Hello,

We supply cattle, sheep, goat and pig farmers, and we need a hand ear tag applicator for two-piece plastic tags. It should be pliers that a stockman works with one hand while the other holds the animal. We expect to sell 20,000 a year.

The tags are fixed. The female half has a flange 28 to 30 mm across and up to 2.5 mm thick, with a boss up to 12.5 mm across and 10 mm long. The male point is 7 mm across. Its soft stem is bored 3 mm for the first 9 mm, 2.4 mm for the next 7.5 and 1.4 mm for the last 3, with bevelled shoulders. Locking a tag takes up to 450 N at the point.

The hand should need no more than 300 N, and that load must not bend the tool. Open handles should measure at most 110 mm over their outsides at mid-grip. The empty, open mouth needs 15 mm for the ear, and the tag must reach 30 mm in from the ear's edge. The tool must open by itself and let go of the locked tag.

The female half must stay put in any position and load with one finger, at 15 N or less. Whatever pierces the ear will get bent, so it must be changeable in the yard with ordinary tools. Use metric threads.

Limits are 270 mm long, 25 mm thick and 350 g. It lives in rain, mud and disinfectant, so nothing should trap dirt.

Factory cost should stay under 7 euros. We mill, turn, press, weld and paint in-house, and buy from moulders, forges, foundries, die casters, spring makers, cold headers, heat treaters, platers and fastener stockists.

Regards,
Purchasing

**Design reasoning**

**Getting 450 N from one hand**

The tag sets the force and the hand sets the leverage. I put the piercing pin 65 mm from the pivot, which leaves 44 mm from its axis to a hub of 21 mm radius. At the 300 N limit the middle of the grip must then be at least 450 × 65 / 300 = 98 mm from the pivot. Handles 120 mm long, with the hand centred 48 mm short of their tips, put that middle at 72 mm and ask for 406 N. I make them 165 mm long. The grip then centres at 117 mm and the hand gives 450 × 65 / 117 = 250 N.

A trigger gun with a straight plunger would keep the pin square all the way. But a stroke of some 27 mm at this force needs a rack or linkage inside a body, which means more pieces to pay for and more corners for dirt. Two crossed levers on one pivot do the job.

**Keeping the crossing thin**

Two levers 17 mm thick, simply stacked, make 34 mm, and the limit is 25. So each is cut to half thickness at the hub, and jaws and handles lie in one plane. The price is a twisting load at the joint, because each hub sits to one side of the pull. Wide, flat, greased inner faces take it, held together by the pivot's head and washer.

The pivot carries hand and pin force together, 700 N. On a 9.9 mm shank in a 7 mm hub that is 700 / (9.9 × 7) = 10 MPa of bearing pressure, low enough for greased aluminium without a bush.

**Meeting the tag on an arc**

The pin swings, so it can be square to the tag at only one angle. I choose the moment of locking, 22 degrees from open. The seat's floor is tilted 5 degrees to match, and the pin is on its centre there. At 24 degrees two lands behind the hub meet, with the tip still 3 mm above the floor.

The jaws open to 17 degrees. That lifts the tip 19.6 mm above the lower jaw's clip bed and leaves about 17.5 mm to the clip. The handles, 32.4 degrees apart, then measure about 95 mm over their outsides at mid-grip.

**A pin that fills the stem**

A plain 1.4 mm needle would fit the whole bore, but as a free-ended column 19.5 mm long it buckles at about 245 N. So the pin fills each step of the bore: 3, 2.4 and 1.4 mm. The tip's bevel leaves a 0.8 mm end face, which sees at most 450 / 0.50 = 900 MPa. Stainless 420, hardened and tempered, yields near 1,200 MPa. Chlorine disinfectants can pit it, so the buyer's own must be tried on it.

An 8 mm collar bears on a spot face under the jaw and takes the piercing force. An M4 tail goes through the jaw to a brass nut, which only keeps the pin there. A bent pin comes out with a spanner, and pliers on the collar if it turns.

**Holding the female half**

The boss sits in a pocket open at the front, so the locked tag slides out as the tool is drawn back. A forked clip holds the flange. A clip that is its own leaf spring would save pieces, but it would have to flex by up to 2.5 mm for every tag. I keep the clip stiff and spring a plunger instead, which runs through the jaw to a button below.

The lift is 3.2 mm for a 2.5 mm flange. The fork's gap is 10 mm, so the 7 mm point has 1.5 mm a side. Two ears on the clip run between cheeks on the jaw and stop it turning about its screw.

**Opening by itself**

A torsion spring at the pivot needs a well in the hub, where mud would settle. A compression spring between the handles rinses clean. It has 1.1 mm wire, 11 mm outside diameter and ten active coils, so its rate is about 1.3 N/mm. From 58 mm free to 35.9 mm shut it gives 29 N, which costs the hand 29 × 40.6 / 117 = 10 N. Its seats are parallel when shut, so it stands straight under its highest load.

**Processes that suit 20,000 and 7 euros**

- **Levers:** pressure die cast in aluminium A380, then powder coated black. Milling them from solid would pay for cutting a long curved handle and its channel on every piece. Iron is 2.6 times as dense: if the levers were only 150 g of the tool, the same shapes in iron would weigh 390 g. Glass-filled nylon bends about seven times as far. Casting asks for draft, even walls, and pockets in the jaws. Only working faces and holes are machined.
- **Pivot rivet and plunger:** cold headed in stainless 304. This wastes little metal and asks for modest heads.
- **Tag pin:** turned, then hardened.
- **Clip:** stamped from 0.8 mm stainless 420 strip, then hardened. Bends need an inside radius of at least the thickness.
- **Springs:** coiled from stainless wire with closed ends.
- **Bought:** M4 brass nut, M4 × 6 truss-head screw with threadlocker, and a large M6 washer.

A spun rivet costs less than a shoulder bolt with a locknut, and has no thread to work loose.

**Putting it together**

1. Put the clip spring and plunger up through the seat lever.
2. Lay on the clip and drive its screw, holding the button by its slot.
3. Grease the hubs and lay on the pin lever.
4. Place the washer, push the rivet through and spin its tail.
5. Squeeze the return spring onto its pegs.
6. Fit the tag pin and nut.

**Check against the brief**

- **Hand force, 300 N:** met by calculation, about 260 N with the spring and before friction.
- **No bending at that load:** missed by calculation, and still to be tested. At 250 N I estimate 130 MPa at the jaw root and 135 at the rim of the handle's channel. At 300 N these become 156 and 162, against a yield of 160, so there is no margin. Small sharp cast corners by the spring pad and stop land probably yield locally in compression before that. The jaw roots and the handles round their channels need thicker walls, and those corners larger radii, worked out to keep 300 N clearly below yield; the 80 g left under the mass limit has to cover them. The model that follows still has the thin walls and sharp corners, and must not be released for die making until they are changed.
- **Grip, 110 mm:** met, about 95 mm.
- **Mouth, 15 mm:** met, about 17.5 mm.
- **Reach, 30 mm:** met for ears up to about 4 mm thick. That is all the room over the clip screw at the stop with a thick tag loaded. Thicker ears stay open: I ask the buyer how thick they are there, and a lower screw head would make room.
- **Tags:** the listed sizes fit, though a 30 mm flange meets the cheeks about 0.5 mm before its boss is centred under the pin. The 29 mm room cast for it must grow past 30 mm. The seat's side walls are only about 1.4 mm at the mouth, so a 14 mm boss cannot go in. A boss shorter than about 9 mm does not reach the floor, and the pin is then 5 degrees off square at locking, so I need the buyer's shortest boss to settle the floor's height.
- **Opens by itself:** met for the empty tool. When open, the spring is about 53 mm long along its bow and still gives (58 − 53) × 1.3 = 6.5 N at 36 mm from the pivot, or about 230 N·mm. One lever, about half the tool's weight, would take only 155 even if it all hung at mid-grip. Drawing the pin from a tight stem, and the tag's release, are to be tested.
- **Loading, 15 N:** estimated at 8 N, to be tested, as is holding the tag in any position.
- **Pin change:** met. The nut is plain, so it needs checking now and then.
- **Metric threads:** met, both M4.
- **Size and mass:** size met, at 230 mm long when open and about 243 mm when shut, of 270 allowed, and 20.2 mm thick, of 25. The mass is about 270 g as drawn, and is to be worked out again with the thicker levers.
- **Weather and dirt:** missed to the letter. The joint has no closed wells, but the handle channels, jaw pockets and tag seat can hold mud until they are rinsed. They are all open to the outside. Filling the channels and pockets would add weight and risk voids in the castings, so I ask the buyer: are hollows that need rinsing out after work acceptable? The joint's bare aluminium faces depend on grease, so life in disinfectant is to be tested.
- **Cost, 7 euros:** not costed; pieces, dies and assembly must be priced before release. Casting, heading, stamping, the riveted pivot and bought fasteners serve it.

The return spring also bows about 4 mm away from the hub when open. I accept that to have it straight when shut.

design.py (build123d, millimetres) builds the pieces and their assembly, and ends with product, the parts list, where each made piece names the folder of its shop programs. Its other words: bodies: what moves as one, the first standing still; joins: how the copies of a body hold; joints: a tree, each at 0 in the pose drawn; stops: copies that meet at the end of a range; springs: their two ends; order: each copy with the way it comes from, and how far; show: about six seconds of the product at work; stands: false if it is held, hung or bolted down; set: formed after fitting; yearly: how many are made in a year; spec: the ratings, loads, sizes and flows of such a product.

FILE: design.py
"""Ear tag applicator: two crossed die-cast levers, a tag pin and a sprung tag clip."""
from functools import cache
from math import cos, radians, sin, tan

from build123d import *


# A lever has its pivot on Z, its jaw toward -X, its hub disc below z = 0, and is parted on z = 0.
HALF = 8.5                      # half the thickness of a lever
DRAFT, CORE_DRAFT = 1.6, 3.5
EDGE_R, FLOOR_R = 0.6, 0.8      # outer edges; floors of pockets
STOCK = 0.5                     # the drafted outline stands this proud of a face that must be flat
SPREAD, JAW_OPEN = 32.4, 17     # between the open handles; between the open jaws
LOCK, STROKE = 22, 24           # from open until the tag locks; until the stop
PIN_ARM = 14.7                  # from each jaw's face to its own handle
SEAT_ARM = SPREAD - JAW_OPEN - PIN_ARM

# Hub
HUB_R, LAP_R = 21, 21.6
LAND_R = 18.5                   # plain milled thrust face, greased
LAP_FILLET, RELIEF = 2, 0.8     # the root of the lap's step, sunk so that the other hub clears it
ROOT_R = 2.5                    # where a jaw's face meets the hub
BORE_D = 10
RECESS_D, RECESS_H = 19, 1.5    # for the rivet's head and its washer

# Handle, along its inner face. Rows: x, inner face, back, half width, depth of the back's rounding
HANDLE = [(2, 6.4, 24, 8.9, 2.5), (10, 6.4, 22.2, 8.9, 3), (18, 6.4, 20.8, 8.9, 3.5), (27, 6.4, 20.5, 8.9, 4.5),
          (37, 6.4, 21.6, 8.9, 5.5), (47, 6.4, 23.1, 8.9, 6), (58, 6.4, 23.9, 8.9, 6.5), (69, 6.4, 23.4, 8.9, 6.5),
          (80, 6.3, 21.2, 8.8, 6.5), (91, 6.2, 18.4, 8.7, 6.5), (102, 6.1, 16.3, 8.5, 6.5), (113, 6, 15.2, 8.3, 6.3),
          (124, 6.3, 15.3, 8.2, 6.1), (135, 7.5, 16.5, 8, 6), (145, 9.9, 18.4, 7.7, 5.6), (152, 12.3, 20.2, 7.1, 5),
          (158, 15.2, 21.9, 5.9, 4.3), (162, 17.9, 22.9, 4.3, 3.2), (164.3, 20.2, 23.2, 2.5, 2), (165.2, 21.9, 22.9, 1, 0.7)]
CHANNEL = [(15, 6.5, 19.5, 6.3, 4), (28, 6.5, 19.5, 6.3, 4), (41, 6.5, 19.5, 6.3, 4), (55, 6.5, 19.8, 5.7, 4.5),
           (70, 6.5, 18.8, 5.3, 4.5), (85, 6.5, 14, 4.8, 4), (100, 6.5, 9.7, 4.2, 2.4), (115, 6.5, 8.8, 4, 1.7),
           (128, 6.8, 9.8, 4, 2.2), (144, 9.5, 13.3, 4, 2.8)]
HANDLE_LEAN, FULLNESS = 1.5, 0.68
CORE_REACH = 55                 # a core runs on this far outside the casting
NOSE_X, HORN_Y = 5.5, 23.2      # the handle's nose, which the other jaw meets when open
STOP_R, STOP_ANGLE = 23, (STROKE - SPREAD) / 2
PAD = [(29, 1.5, 8), (42.7, 1.5, 2), (44.8, 5.6, 2), (49, 7.6, 1), (49, 12, 1), (12, 12, 1)]    # beside the spring: x, y, radius

# Return spring, square to the line between the open handles. Shut, it stands straight; open, it bows away from the hub
SPRING_D, SPRING_WIRE, SPRING_X = 11, 1.1, 36
SPRING_SEAT = 26                # from that line to the middle of each seat
SPRING_TILT = STROKE / 2        # of each seat to that line: the seats are parallel when shut
SPRING_L = 2 * SPRING_SEAT - SPRING_D * tan(radians(SPRING_TILT))   # drawn straight between the seats' near edges
PEG_D, PEG_TIP_D, PEG_H = 8.4, 5, 4.5
CHANNEL_FRONT, CHANNEL_END, FRONT_DRAFT = 23.8, 139.5, 2

# Pin jaw: x, y, radius
PIN_X, PIN_NOSE, PIN_NOSE_R = -65, -75.5, 5
PIN_FACE, PIN_BACK = -23.8, -33.7       # the solid nose is thinned to freeze without voids
PIN_JAW = [(-61.5, PIN_BACK, 20), (PIN_NOSE, PIN_BACK, 1.5), (PIN_NOSE, PIN_FACE, 4.5), (-56.8, PIN_FACE, 6),
           (-27.6, -12.2, 3), (-23.7, -6.6, 1), (-18, -3.2, 1)]
PIN_POCKET = [(-49.8, -28.6, 2), (-14, -23.2, 2), (-22.2, -12.6, 2), (-49.8, -23.2, 2)]
POCKET_H = 5.8                  # on both sides of both jaws
MARK, MARK_D, MARK_H = (-24, -18.5), 4.5, 0.3     # ejector pad in the pocket
COLLAR_SEAT, NUT_SEAT = PIN_FACE - 0.3, PIN_BACK + 0.5
SPOT_D, PIN_HOLE_D = 10, 4.1

# Tag pin: diameter and length of each step, from the jaw down
PIN_STEPS = [(8, 4), (3, 9), (2.4, 7.5), (1.4, 3)]
PIN_ROOT_R, PIN_BREAK = 0.5, 0.3
PIN_TAIL, PIN_THREAD = 12.5, 5.5
M4, M4_PITCH = 4, 0.7
NUT_AF, NUT_H = 7, 3.2          # ISO 4032 M4

# Seat jaw; y = 0 is the milled bed of the clip
NOSE_TIP, NOSE_Y = -74.6, -1.3
CHEEK_FRONT, CHEEK_BACK, CHEEK_Y = -54.5, -44, 3.4      # two cheeks guide the clip and stop the tag
SLOT_W, SLOT_Y, SLOT_R = 13, -1.8, 3                    # milled between them
BED_END = -24.8
SEAT_JAW = [(-72.8, -15.2, 2.5), (NOSE_TIP, NOSE_Y + STOCK, 1), (CHEEK_FRONT, NOSE_Y + STOCK, 1),
            (CHEEK_FRONT, CHEEK_Y, 1), (CHEEK_BACK + STOCK, CHEEK_Y, 1), (CHEEK_BACK + STOCK, STOCK, 1),
            (BED_END - 2, STOCK, 5), (-15, -0.7, 1)]
SEAT_POCKET = [(-56.3, -3.8, 3.5), (-24.8, -2.8, 1.5), (-21.2, -16.6, 2), (-56.3, -12.8, 3.5)]
RIB_Y, RIB_W, RIB_L, RIB_H = -9, 8.5, 15, 1.8   # across the pocket, round the plunger
# The seat takes the usual two-piece tag's female half: flange 28 to 30 across and to 2.5 thick, boss to 12.5 x 10
TAG_ROOM, BOSS_ROOM = 29, 13
SEAT_TILT, SEAT_FLOOR = LOCK - JAW_OPEN, -4.8   # the boss stands on a floor square to the pin as the tag locks
SEAT_CORE_TOP = 7
HORN_GAP = 0.8                  # only the pin jaw's horn stops the opening

# Clip and plunger
CLIP_T, CLIP_W, CLIP_R = 0.8, 16, 1.2
CLIP_END = -25.5
CLIP_RISER, CLIP_RISE, CLIP_STEP = -41.6, 3.2, 75   # place, height and angle of the step
CLIP_KNEE, CLIP_KNEE_R, CLIP_SLOPE = -50, 4, 11.5
CLIP_DROP = CLIP_RISE - NOSE_Y - 0.1                # from the knee to the heels, which press the tag onto the jaw's tip
CLIP_HEEL = CLIP_KNEE - CLIP_DROP / tan(radians(CLIP_SLOPE))
CLIP_TIP, TOE_ANGLE = -75.5, 10                     # the prongs' ends turn up as a lead-in
CLIP_HOLE_D, CLIP_CORNER, NOTCH_R = 4.2, 1.2, 0.4
FORK_W, WAIST_W, WAIST_BACK = 10, 7.8, CHEEK_BACK + 0.3     # the fork, and the waist between the cheeks
CLIP_PLAN = [(CLIP_END, CLIP_W / 2, CLIP_CORNER), (WAIST_BACK, CLIP_W / 2, NOTCH_R), (WAIST_BACK, WAIST_W / 2, NOTCH_R),
             (CHEEK_FRONT, WAIST_W / 2, CLIP_CORNER), (CHEEK_FRONT, CLIP_W / 2, CLIP_CORNER), (CLIP_TIP, CLIP_W / 2, CLIP_CORNER),
             (CLIP_TIP, FORK_W / 2, CLIP_CORNER), (PIN_X + FORK_W / 2, FORK_W / 2, FORK_W / 2 - 0.5)]   # one side: x, z, radius
# Two ears turn down from the waist, and stay between the cheeks through the whole lift
EAR_X, EAR_L, EAR_SPAN, EAR_Y = -47, 4.4, SLOT_W - 0.4, SLOT_Y + 0.3
PLUNGER_X, GUIDE_D = -34.4, 5.7
LIFT = 3.2                      # passes a tag 2.5 thick
PLUNGER_D, COLLAR_D = GUIDE_D - 0.1, 6.2
FLANGE_D, FLANGE_T, BUTTON_D, BUTTON_H = 8.8, 0.8, 6, 1.6
DRIVE_W, DRIVE_H = 1.2, 1.3                         # a screwdriver holds the button while the screw is tightened
CUP_Y, CUP_D, FLANGE_Y = -18.3, 8, -25.8            # the clip spring's two seats
TAP_DRILL, TAP_DEPTH, DRILL_DEPTH = 3.3, 7, 9.5
CLIP_SPRING_D, CLIP_SPRING_WIRE = 7.6, 0.6
SCREW_HEAD_D, SCREW_HEAD_H, SCREW_L = 9.4, 2.5, 6   # JIS B 1111 M4 truss head

# Pivot
HEAD_D, HEAD_H, HEAD_RIM = 17.5, 3, 0.7
SHANK_D, SHANK_L = BORE_D - 0.1, 2 * (HALF - RECESS_H) + 0.2
TAIL_D, SET_D, SET_H = 6.3, 9.5, 1.4                                # set no wider than the shoulder
WASHER_ID, WASHER_OD, WASHER_T = 6.4, 18, 1.6                       # ISO 7093 M6, centred by the recess

UP = (Align.CENTER, Align.CENTER, Align.MIN)
DOWN = (Align.CENTER, Align.CENTER, Align.MAX)


def turned(x, y, angle):
    return tuple(Vector(x, y).rotate(Axis.Z, angle))[:2]


def along_y(x, y):
    """A place on a jaw whose Z points along the lever's +Y."""
    return Pos(x, y) * Rot(-90, 0, 0)


def outline(corners):
    """A face through corners (x, y, radius)."""
    with BuildSketch() as sketch:
        with BuildLine():
            FilletPolyline([c[:2] for c in corners], radius=[c[2] for c in corners], close=True)
        make_face()
    return sketch.sketch


def half_loft(rows, lean, past=0):
    """The half above z = 0 of a body with a flat face, leaning sides and a round back."""
    sections, side, taper = [], tan(radians(lean)), tan(radians(DRAFT + 0.5))
    for x, inner, back, width, rounding in rows:
        edge, foot = min(1, (back - inner) / 7), inner - past
        heel = (foot + width * taper + edge, width + side * past)
        knee = (back - rounding, width - side * (back - rounding - inner))
        toe, reach, rise = (heel[0] - edge, heel[1] - edge), FULLNESS * rounding, FULLNESS * knee[1]
        with BuildSketch(Plane.YZ.offset(x)) as section:
            with BuildLine():
                Polyline((back, 0), (foot, 0), toe)
                Bezier(toe, (toe[0], heel[1]), heel)
                Line(heel, knee)
                Bezier(knee, (knee[0] + reach, knee[1] - side * reach), (back - min(taper * rise, rounding / 5), rise), (back, 0))
            make_face()
        sections.append(section.sketch.face().outer_wire())
    return Solid.make_loft(sections)


@cache
def half_handle():
    with BuildPart() as handle:
        add(half_loft(HANDLE, HANDLE_LEAN))
        split(bisect_by=Plane.XY.offset(HALF), keep=Keep.BOTTOM)
        split(bisect_by=Plane((NOSE_X, 0, 0), z_dir=(1, 0, -tan(radians(DRAFT)))))
    return handle.part


@cache
def channel_core():
    """The room inside a handle, with the spring's seat and peg left standing."""
    slope, lean = tan(radians(CORE_DRAFT)), tan(radians(FRONT_DRAFT))
    seat = Rot(0, 0, -SPREAD / 2) * Pos(SPRING_X, SPRING_SEAT) * Rot(0, 0, SPRING_TILT)
    front, rear = (tuple((seat * Pos(side * (SPRING_D / 2 + 0.8), 0)).position)[:2] for side in (-1, 1))
    with BuildPart() as core:
        add(half_loft(CHANNEL, CORE_DRAFT, CORE_REACH))
        mirror(about=Plane.XY)
        split(bisect_by=Plane((CHANNEL_END, CHANNEL[-1][1], 0), z_dir=(1, slope, 0)), keep=Keep.BOTTOM)
        with BuildSketch():
            add(outline([(0, -CORE_REACH, 1), (CHANNEL_FRONT - CORE_REACH * lean, -CORE_REACH, 1),
                         (CHANNEL_FRONT + front[1] * lean, front[1] + 2, 1.5), (*front, 2), (*rear, 1),
                         (rear[0] + 1.5, 30, 1), (0, 30, 1)]))
        extrude(amount=2 * HALF, both=True, mode=Mode.SUBTRACT)
        fillet([e for e in core.edges().filter_by(GeomType.BSPLINE) if e.bounding_box().max.X < rear[0] + 2], 0.5)
        with Locations(seat * Rot(90, 0, 0)):
            Cone(PEG_D / 2, PEG_TIP_D / 2, PEG_H, align=UP, mode=Mode.SUBTRACT)
    return core.part


@cache
def seat_core():
    """The seat for the female tag, open at the front, and the gap between the cheeks before it is milled."""
    floor = Plane(Rot(0, 0, SEAT_TILT) * along_y(PIN_X, SEAT_FLOOR))
    x, y, _ = floor.origin - (0, 2)
    with BuildPart() as core:
        with BuildSketch(Plane(along_y(x, y))):
            SlotCenterPoint((-6, 0), (0, 0), BOSS_ROOM - 4 * tan(radians(CORE_DRAFT)))
        extrude(amount=SEAT_CORE_TOP - y, taper=-CORE_DRAFT)
        split(bisect_by=floor)
        fillet(core.faces().sort_by(Axis.Y)[0].edges(), FLOOR_R)
        with BuildSketch(Plane(along_y(PIN_X, NOSE_Y))):
            SlotCenterPoint((-6, 0), (0, 0), TAG_ROOM)
            RectangleRounded(CHEEK_BACK + 1 - PIN_X, SLOT_W - 1.2, 1.5, align=(Align.MIN, Align.CENTER))
        step = extrude(amount=SEAT_CORE_TOP - NOSE_Y, taper=-CORE_DRAFT, mode=Mode.PRIVATE)
        add(step.fillet(FLOOR_R, step.edges().group_by(Axis.Y)[0]))
    return core.part


def lap_core(land):
    """What the hub's inner side lacks: room for the other hub. land: the thrust face's height."""
    top = HALF + 1
    with BuildPart() as core:
        with BuildSketch(Plane.XZ):
            add(outline([(0, land, 0), (LAND_R - land, land, 0), (LAND_R + RELIEF, -RELIEF, 0.8), (LAP_R, -RELIEF, LAP_FILLET),
                         (LAP_R + (top + RELIEF) * tan(radians(CORE_DRAFT)), top, 0), (0, top, 0)]))
        revolve(axis=Axis.Z)
    return core.part


def horn(arm, gap):
    """The corners of a jaw's rear shoulder, which ends gap short of the other handle's nose."""
    return [(*turned(NOSE_X - gap, y, arm - SPREAD), 1) for y in (-12, -HORN_Y)]


def half_lever(jaw, pocket, arm, gap):
    """Hub, jaw and handle above z = 0."""
    stop = [(*turned(r, -STOCK, STOP_ANGLE), 1) for r in (12, STOP_R)]
    with BuildPart() as lever:
        with BuildSketch() as side:
            Circle(HUB_R)
            add(outline(horn(arm, gap) + jaw))
            add(outline(stop + PAD), rotation=arm)
            root, *others = side.vertices().filter_by(lambda v: abs(Vector(v).length - HUB_R) < 1e-4).sort_by(Axis.X)
            fillet(others, 0.5)
            fillet(side.vertices().sort_by_distance(root)[0], ROOT_R)
        extrude(amount=HALF)
        draft(lever.faces().filter_by(Axis.Z, reverse=True), Plane.XY, DRAFT)
        fillet(lever.faces().sort_by(Axis.Z)[-1].edges(), EDGE_R)
        with Locations(Rot(0, 0, arm + STOP_ANGLE) * Pos(HUB_R + 0.1, 0)):      # the land has no draft: a slide forms it
            Box(10, 3, HALF, align=(Align.MIN, Align.MAX, Align.MIN), mode=Mode.SUBTRACT)
        add(Rot(0, 0, arm) * half_handle())
        with BuildSketch(Plane.XY.offset(HALF)):
            add(outline(pocket))
        cut = extrude(amount=-POCKET_H, taper=CORE_DRAFT + 1, mode=Mode.PRIVATE)
        add(cut.fillet(FLOOR_R, cut.edges().group_by(Axis.Z)[0]), mode=Mode.SUBTRACT)
    return lever.part


def whole_lever(half, arm, land):
    with BuildPart() as lever:
        add(half)
        mirror(about=Plane.XY)
        with Locations(Rot(0, 0, arm)):
            add([lap_core(land), channel_core()], mode=Mode.SUBTRACT)
        with BuildSketch(Plane.XY.offset(RECESS_H - HALF)):
            Circle(RECESS_D / 2 - 0.3)
        extrude(amount=-RECESS_H, taper=-11, mode=Mode.SUBTRACT)
    return lever.part


def cast_pin_lever(land=0):
    with BuildPart() as half:
        add(half_lever(PIN_JAW, PIN_POCKET, PIN_ARM, 0))
        with Locations((*MARK, HALF - POCKET_H)):
            Cylinder(MARK_D / 2, MARK_H, align=UP)
        with BuildSketch(Plane.XZ):     # the nose is rounded across its width
            with Locations((PIN_NOSE - 0.1, 0)):
                Rectangle(PIN_NOSE_R, 3 * HALF, align=(Align.MIN, Align.CENTER))
                RectangleRounded(4 * PIN_NOSE_R, 2 * HALF + 0.2, PIN_NOSE_R, align=(Align.MIN, Align.CENTER), mode=Mode.SUBTRACT)
        extrude(amount=40, mode=Mode.SUBTRACT)
    return whole_lever(half.part, PIN_ARM, land)


def cast_seat_lever(land=0):
    with BuildPart() as half:
        add(half_lever(SEAT_JAW, SEAT_POCKET, SEAT_ARM, HORN_GAP))
        with BuildSketch(Plane.XY.offset(HALF - POCKET_H)):
            with Locations((PLUNGER_X, RIB_Y)):
                Rectangle(RIB_W, RIB_L)
        extrude(amount=RIB_H, taper=CORE_DRAFT + 3)
    return whole_lever(half.part, SEAT_ARM, land) - seat_core()


def make_pin_lever():
    with BuildPart() as lever:
        add(cast_pin_lever())
        Cylinder(BORE_D / 2, 2 * HALF, mode=Mode.SUBTRACT)
        with Locations(along_y(PIN_X, COLLAR_SEAT)):
            Cylinder(SPOT_D / 2, 5, align=UP, mode=Mode.SUBTRACT)
            Cylinder(PIN_HOLE_D / 2, 15, align=DOWN, mode=Mode.SUBTRACT)
        with Locations(along_y(PIN_X, NUT_SEAT)):
            Cylinder(SPOT_D / 2, 5, align=DOWN, mode=Mode.SUBTRACT)
    return lever.part


def make_seat_lever():
    with BuildPart() as lever:
        add(cast_seat_lever())
        Cylinder(BORE_D / 2, 2 * HALF, mode=Mode.SUBTRACT)
        with Locations((CHEEK_BACK, 0)):
            Box(BED_END - CHEEK_BACK, 5, 3 * HALF, align=(Align.MIN, Align.MIN, Align.CENTER), mode=Mode.SUBTRACT)
        with BuildSketch(Plane(along_y((CHEEK_FRONT + CHEEK_BACK) / 2, SLOT_Y))):
            RectangleRounded(CHEEK_BACK - CHEEK_FRONT + 2 * SLOT_R, SLOT_W, SLOT_R)
        extrude(amount=SEAT_CORE_TOP, mode=Mode.SUBTRACT)
        with Locations(along_y(PLUNGER_X, CUP_Y)):
            Cylinder(GUIDE_D / 2, 20, align=UP, mode=Mode.SUBTRACT)
            Cylinder(CUP_D / 2, 5, align=DOWN, mode=Mode.SUBTRACT)
    return lever.part


def make_pivot_rivet(tail=None):
    """The head bears on z = 0. Drawn as set; tail."""
    under = -SHANK_L - (tail or WASHER_T)
    with BuildPart() as rivet:
        with BuildSketch(Plane.XZ):
            with BuildLine():
                dome = TangentArc((0, HEAD_H), (HEAD_D / 2, HEAD_RIM), tangent=(1, 0))
                Polyline(dome @ 1, (HEAD_D / 2, 0), (SHANK_D / 2, 0), (SHANK_D / 2, -SHANK_L), (TAIL_D / 2, -SHANK_L),
                         (TAIL_D / 2, under), (0, under), dome @ 0)
            make_face()
        revolve(axis=Axis.Z)
        rims = rivet.edges().filter_by(GeomType.CIRCLE)
        shoulder = rims.filter_by(lambda e: abs(e.radius - SHANK_D / 2) < 1e-3).sort_by(Axis.Z)[0]
        fillet([shoulder, *rims.filter_by(lambda e: abs(e.radius - HEAD_D / 2) < 1e-3)], 0.3)
        if tail:
            chamfer(rivet.edges().sort_by(Axis.Z)[0], 0.5)
        else:
            with Locations((0, 0, under)):
                Cylinder(SET_D / 2, SET_H, align=DOWN)
            fillet(rivet.edges().sort_by(Axis.Z)[0], SET_H - 0.2)
    return rivet.part


def make_tag_pin():
    """The collar bears on z = 0; the steps fill the male tag's stem."""
    (collar_d, collar_h), z = PIN_STEPS[0], 0
    with BuildPart() as pin:
        Cylinder(M4 / 2, PIN_TAIL, align=UP)
        chamfer(pin.edges().sort_by(Axis.Z)[-1], 0.5)
        for (d, length), (next_d, _) in zip(PIN_STEPS, PIN_STEPS[1:] + [(0, 0)]):
            with Locations((0, 0, z)):
                Cylinder(d / 2, length, align=DOWN)
            z -= length
            if d < collar_d and next_d:
                with Locations((0, 0, z)):
                    Cone(next_d / 2, d / 2, (d - next_d) / 2, align=DOWN)
        rims = pin.edges().filter_by(GeomType.CIRCLE)
        chamfer([*rims.group_by(SortBy.RADIUS)[-1], rims.sort_by(Axis.Z)[0]], PIN_BREAK)
        fillet(pin.edges().filter_by(GeomType.CIRCLE).filter_by_position(Axis.Z, -collar_h - 0.1, -collar_h + 0.1).sort_by(SortBy.RADIUS)[0], PIN_ROOT_R)
    return pin.part


def make_tag_clip():
    """Lies as on the seat jaw: the tail on the bed, a step, a waist with ears between the cheeks, and a fork that slopes to the jaw's tip."""
    mid = CLIP_T / 2
    top, ear = CLIP_RISE + mid, EAR_SPAN / 2 - mid
    heel = Vector(CLIP_HEEL, top - CLIP_DROP)
    with BuildPart() as clip:
        with BuildSketch():
            with BuildLine():
                FilletPolyline((CLIP_END, mid), (CLIP_RISER + CLIP_RISE / tan(radians(CLIP_STEP)), mid), (CLIP_RISER, top),
                               (CLIP_KNEE, top), heel, heel + turned(-10, 0, -TOE_ANGLE),
                               radius=[r + mid for r in (CLIP_R, CLIP_R, CLIP_KNEE_R, CLIP_R)])
            trace(line_width=CLIP_T)
        extrude(amount=CLIP_W / 2, both=True)
        with BuildSketch(Plane.XZ):
            add(outline(CLIP_PLAN + [(x, -z, r) for x, z, r in reversed(CLIP_PLAN)]))
            with Locations((PLUNGER_X, 0)):
                Circle(CLIP_HOLE_D / 2, mode=Mode.SUBTRACT)
        extrude(amount=2 * top, both=True, mode=Mode.INTERSECT)
        with BuildSketch(Plane.YZ.offset(EAR_X)):
            with BuildLine():
                FilletPolyline((EAR_Y, -ear), (top, -ear), (top, ear), (EAR_Y, ear), radius=CLIP_R + mid)
            trace(line_width=CLIP_T)
        extrude(amount=EAR_L / 2, both=True)
        fillet(clip.edges().filter_by(Axis.Z).filter_by_position(Axis.Y, EAR_Y - 0.01, EAR_Y + 0.01), NOTCH_R)
    return clip.part


def plunger_blank():
    """The clip lies on z = 0; the collar meets the jaw at full lift."""
    with BuildPart() as blank:
        Cylinder(PLUNGER_D / 2, -FLANGE_Y, align=DOWN)
        with Locations((0, 0, FLANGE_Y)):
            Cylinder(COLLAR_D / 2, CUP_Y - LIFT - FLANGE_Y, align=UP)
            Cylinder(FLANGE_D / 2, FLANGE_T, align=DOWN)
            Cylinder(BUTTON_D / 2, FLANGE_T + BUTTON_H, align=DOWN)
        fillet(blank.edges().sort_by(Axis.Z)[0], BUTTON_H - 0.3)
        fillet(blank.edges().filter_by(GeomType.CIRCLE).group_by(SortBy.RADIUS)[-1], 0.25)
    return blank.part


def make_clip_plunger():
    with BuildPart() as plunger:
        add(plunger_blank())
        Hole(M4 / 2, TAP_DEPTH)
        Hole(TAP_DRILL / 2, DRILL_DEPTH)
        with Locations((0, 0, FLANGE_Y - FLANGE_T - BUTTON_H)):
            Box(BUTTON_D + 1, DRIVE_W, DRIVE_H, align=UP, mode=Mode.SUBTRACT)
    return plunger.part

def tube(outer, inner, length):
    with BuildPart() as ring:
        with BuildSketch():
            Circle(outer / 2)
            Circle(inner / 2, mode=Mode.SUBTRACT)
        extrude(amount=length)
    return ring.part


def make_return_spring():
    return tube(SPRING_D, SPRING_D - 2 * SPRING_WIRE, SPRING_L)


def make_clip_spring():
    return tube(CLIP_SPRING_D, CLIP_SPRING_D - 2 * CLIP_SPRING_WIRE, CUP_Y - FLANGE_Y)

def make_pivot_washer():
    return tube(WASHER_OD, WASHER_ID, WASHER_T)


def make_pin_nut():
    with BuildPart() as nut:
        Cylinder(NUT_AF / 2 + 0.6, NUT_H, align=UP)
        chamfer(nut.edges().filter_by(GeomType.CIRCLE), 0.5)
        with BuildSketch():
            RegularPolygon(NUT_AF / 2, 6, major_radius=False)
            Circle(M4 / 2, mode=Mode.SUBTRACT)
        extrude(amount=NUT_H, mode=Mode.INTERSECT)
    return nut.part


def make_clip_screw():
    with BuildPart() as screw:
        with BuildSketch(Plane.XZ):
            with BuildLine():
                dome = TangentArc((0, SCREW_HEAD_H), (SCREW_HEAD_D / 2, 0.4), tangent=(1, 0))
                Polyline(dome @ 1, (SCREW_HEAD_D / 2, 0), (M4 / 2, 0), (M4 / 2, -SCREW_L), (0, -SCREW_L), dome @ 0)
            make_face()
        revolve(axis=Axis.Z)
        for plane in (Plane.XZ, Plane.YZ):      # cross recess
            with BuildSketch(plane):
                Polygon((-2.2, SCREW_HEAD_H), (-0.7, 0.3), (0.7, 0.3), (2.2, SCREW_HEAD_H), align=None)
            extrude(amount=0.45, both=True, mode=Mode.SUBTRACT)
    return screw.part


PIVOT_Z = 64.2
PIVOT = Pos(0, 0, PIVOT_Z) * Rot(90, 0, 0)
PIN_SIDE = PIVOT * Rot(180, 0, 0)
SEAT_SIDE = PIVOT * Rot(0, 0, JAW_OPEN)
RETURN_SPRING = PIVOT * Rot(0, 0, SPREAD / 2 - PIN_ARM) * Rot(180, 0, 0) * along_y(SPRING_X, -SPRING_L / 2)
TAG_PIN = PIVOT * along_y(PIN_X, -COLLAR_SEAT)
PLUNGER = SEAT_SIDE * along_y(PLUNGER_X, 0)

if __name__ == "__main__":
    assembly = Compound(children=[
        SEAT_SIDE * make_seat_lever(),  # Seat lever-1
        PIN_SIDE * make_pin_lever(),  # Pin lever-1
        PIVOT * Pos(0, 0, HALF - RECESS_H) * make_pivot_rivet(),  # Pivot rivet-1
        PIVOT * Pos(0, 0, HALF - RECESS_H - SHANK_L - WASHER_T) * make_pivot_washer(),  # Pivot washer-1
        RETURN_SPRING * make_return_spring(),  # Return spring-1
        TAG_PIN * make_tag_pin(),  # Tag pin-1
        TAG_PIN * Pos(0, 0, COLLAR_SEAT - NUT_SEAT) * make_pin_nut(),  # Pin nut-1
        SEAT_SIDE * make_tag_clip(),  # Tag clip-1
        PLUNGER * make_clip_plunger(),  # Clip plunger-1
        PLUNGER * Pos(0, 0, FLANGE_Y) * make_clip_spring(),  # Clip spring-1
        PLUNGER * Pos(0, 0, CLIP_T) * make_clip_screw(),  # Clip screw-1
    ])


def on(place, z):
    """The point at z on a place's axis."""
    return list((place * Pos(0, 0, z)).position)


LIFT_WAY = [-sin(radians(JAW_OPEN)), 0, cos(radians(JAW_OPEN))]
PRESS_WAY = [-v for v in LIFT_WAY]
GRIP_N, PIERCE_N = 250, 450     # to lock a tag: at the handles, at the pin

product = {
    "name": "Ear tag applicator",
    "yearly": 20000,
    "pieces": {
        # The levers' paint is a powder coat, and the springs' 304 is hard-drawn spring wire
        "Seat lever": {"folder": "seat_lever", "material": "aluminium A380", "finish": "black paint"},
        "Pin lever": {"folder": "pin_lever", "material": "aluminium A380", "finish": "black paint"},
        "Pivot rivet": {"folder": "pivot_rivet", "material": "stainless steel 304", "finish": "polished stainless steel", "set": True},
        "Pivot washer": {"bought": "large plain washer 6.4 x 18 x 1.6, ISO 7093", "material": "stainless steel 304", "finish": "stainless steel", "grams": 2.8},
        "Return spring": {"folder": "return_spring", "material": "stainless steel 304", "finish": "stainless steel"},
        "Tag pin": {"folder": "tag_pin", "material": "stainless steel 420", "finish": "stainless steel",
                    "threads": [{"male": True, "d": M4, "pitch": M4_PITCH, "from": [0, 0, PIN_TAIL], "to": [0, 0, PIN_TAIL - PIN_THREAD]}]},
        "Pin nut": {"bought": "ISO4032 M4", "material": "brass", "finish": "brass"},
        "Tag clip": {"folder": "tag_clip", "material": "stainless steel 420", "finish": "stainless steel"},
        "Clip plunger": {"folder": "clip_plunger", "material": "stainless steel 304", "finish": "stainless steel"},
        "Clip spring": {"folder": "clip_spring", "material": "stainless steel 304", "finish": "stainless steel"},
        "Clip screw": {"bought": "truss head screw M4x6, cross recess, JIS B 1111, with pre-applied threadlocker",
                       "material": "stainless steel 304", "finish": "stainless steel", "grams": 1.4,
                       "threads": [{"male": True, "d": M4, "pitch": M4_PITCH, "from": [0, 0, 0], "to": [0, 0, -SCREW_L]}]},
    },
    # The rivet and its washer float in both levers; they stand with the seat lever
    "bodies": {"seat lever": ["Seat lever-1", "Pivot rivet-1", "Pivot washer-1"],
               "pin lever": ["Pin lever-1", "Tag pin-1", "Pin nut-1"],
               "clip": ["Tag clip-1", "Clip plunger-1", "Clip screw-1"]},
    "joins": [["Pivot rivet-1", "Pivot washer-1", "stake"]],
    "joints": [{"name": "squeeze", "type": "hinge", "on": "seat lever", "moves": "pin lever", "at": on(PIVOT, 0), "axis": [0, -1, 0], "range": [0, STROKE]},
               {"name": "lift", "type": "slide", "on": "seat lever", "moves": "clip", "at": on(PLUNGER, 0), "axis": LIFT_WAY, "range": [0, LIFT]}],
    "stops": [{"joint": "squeeze", "at": 0, "between": ["Pin lever-1", "Seat lever-1"]},
              {"joint": "squeeze", "at": STROKE, "between": ["Pin lever-1", "Seat lever-1"]},
              {"joint": "lift", "at": 0, "between": ["Tag clip-1", "Seat lever-1"]},
              {"joint": "lift", "at": LIFT, "between": ["Clip plunger-1", "Seat lever-1"]}],
    "springs": [{"copy": "Return spring-1", "from": ["seat lever", on(RETURN_SPRING, 0)], "to": ["pin lever", on(RETURN_SPRING, SPRING_L)]},
                {"copy": "Clip spring-1", "from": ["clip", on(PLUNGER, FLANGE_Y)], "to": ["seat lever", on(PLUNGER, CUP_Y)]}],
    "order": [{"put": ["Seat lever-1"]},
              {"put": ["Clip spring-1"], "from": PRESS_WAY, "travel": 10},
              {"put": ["Clip plunger-1"], "from": PRESS_WAY, "travel": 30},
              {"put": ["Tag clip-1"], "from": LIFT_WAY, "travel": 25},
              {"put": ["Clip screw-1"], "from": LIFT_WAY, "travel": 25},
              {"put": ["Pin lever-1"], "from": [0, -1, 0], "travel": 25},     # with grease on the thrust faces and bores
              {"put": ["Pivot washer-1"], "from": [0, 1, 0], "travel": 10},
              {"put": ["Pivot rivet-1"], "from": [0, -1, 0], "travel": 25},
              {"put": ["Return spring-1"], "from": [1, 0, 0], "travel": 130},     # squeezed to pass the pegs, then let go
              {"put": ["Tag pin-1"], "path": [[0, 0, -14], [0, -20, 0]]},
              {"put": ["Pin nut-1"], "from": [0, 0, 1], "travel": 10}],
    "show": [{"move": {"lift": LIFT}, "seconds": 0.8}, {"move": {"lift": 0}, "seconds": 0.7},
             {"move": {"squeeze": STROKE}, "seconds": 1.5}, {"move": {"squeeze": 0}, "seconds": 0.8},
             {"move": {"squeeze": STROKE}, "seconds": 1.2}, {"move": {"squeeze": 0}, "seconds": 1}],
    "stands": False,
    "spec": {"size": [230, 20, 136], "grams": 270,
             # The work is PIERCE_N at the pin, stated as its moment about the pivot
             "work": [{"drive": "squeeze", "by": "hand", "out": "squeeze", "travel": STROKE, "newtons": PIERCE_N * -PIN_X},
                      {"drive": "lift", "by": "finger", "out": "lift", "travel": LIFT}],
             "loads": [{"joint": "squeeze", "newtons": GRIP_N},
                       {"on": "Tag pin-1", "newtons": PIERCE_N, "way": [0, 0, 1], "at": on(TAG_PIN, -sum(h for _, h in PIN_STEPS))}]},
}
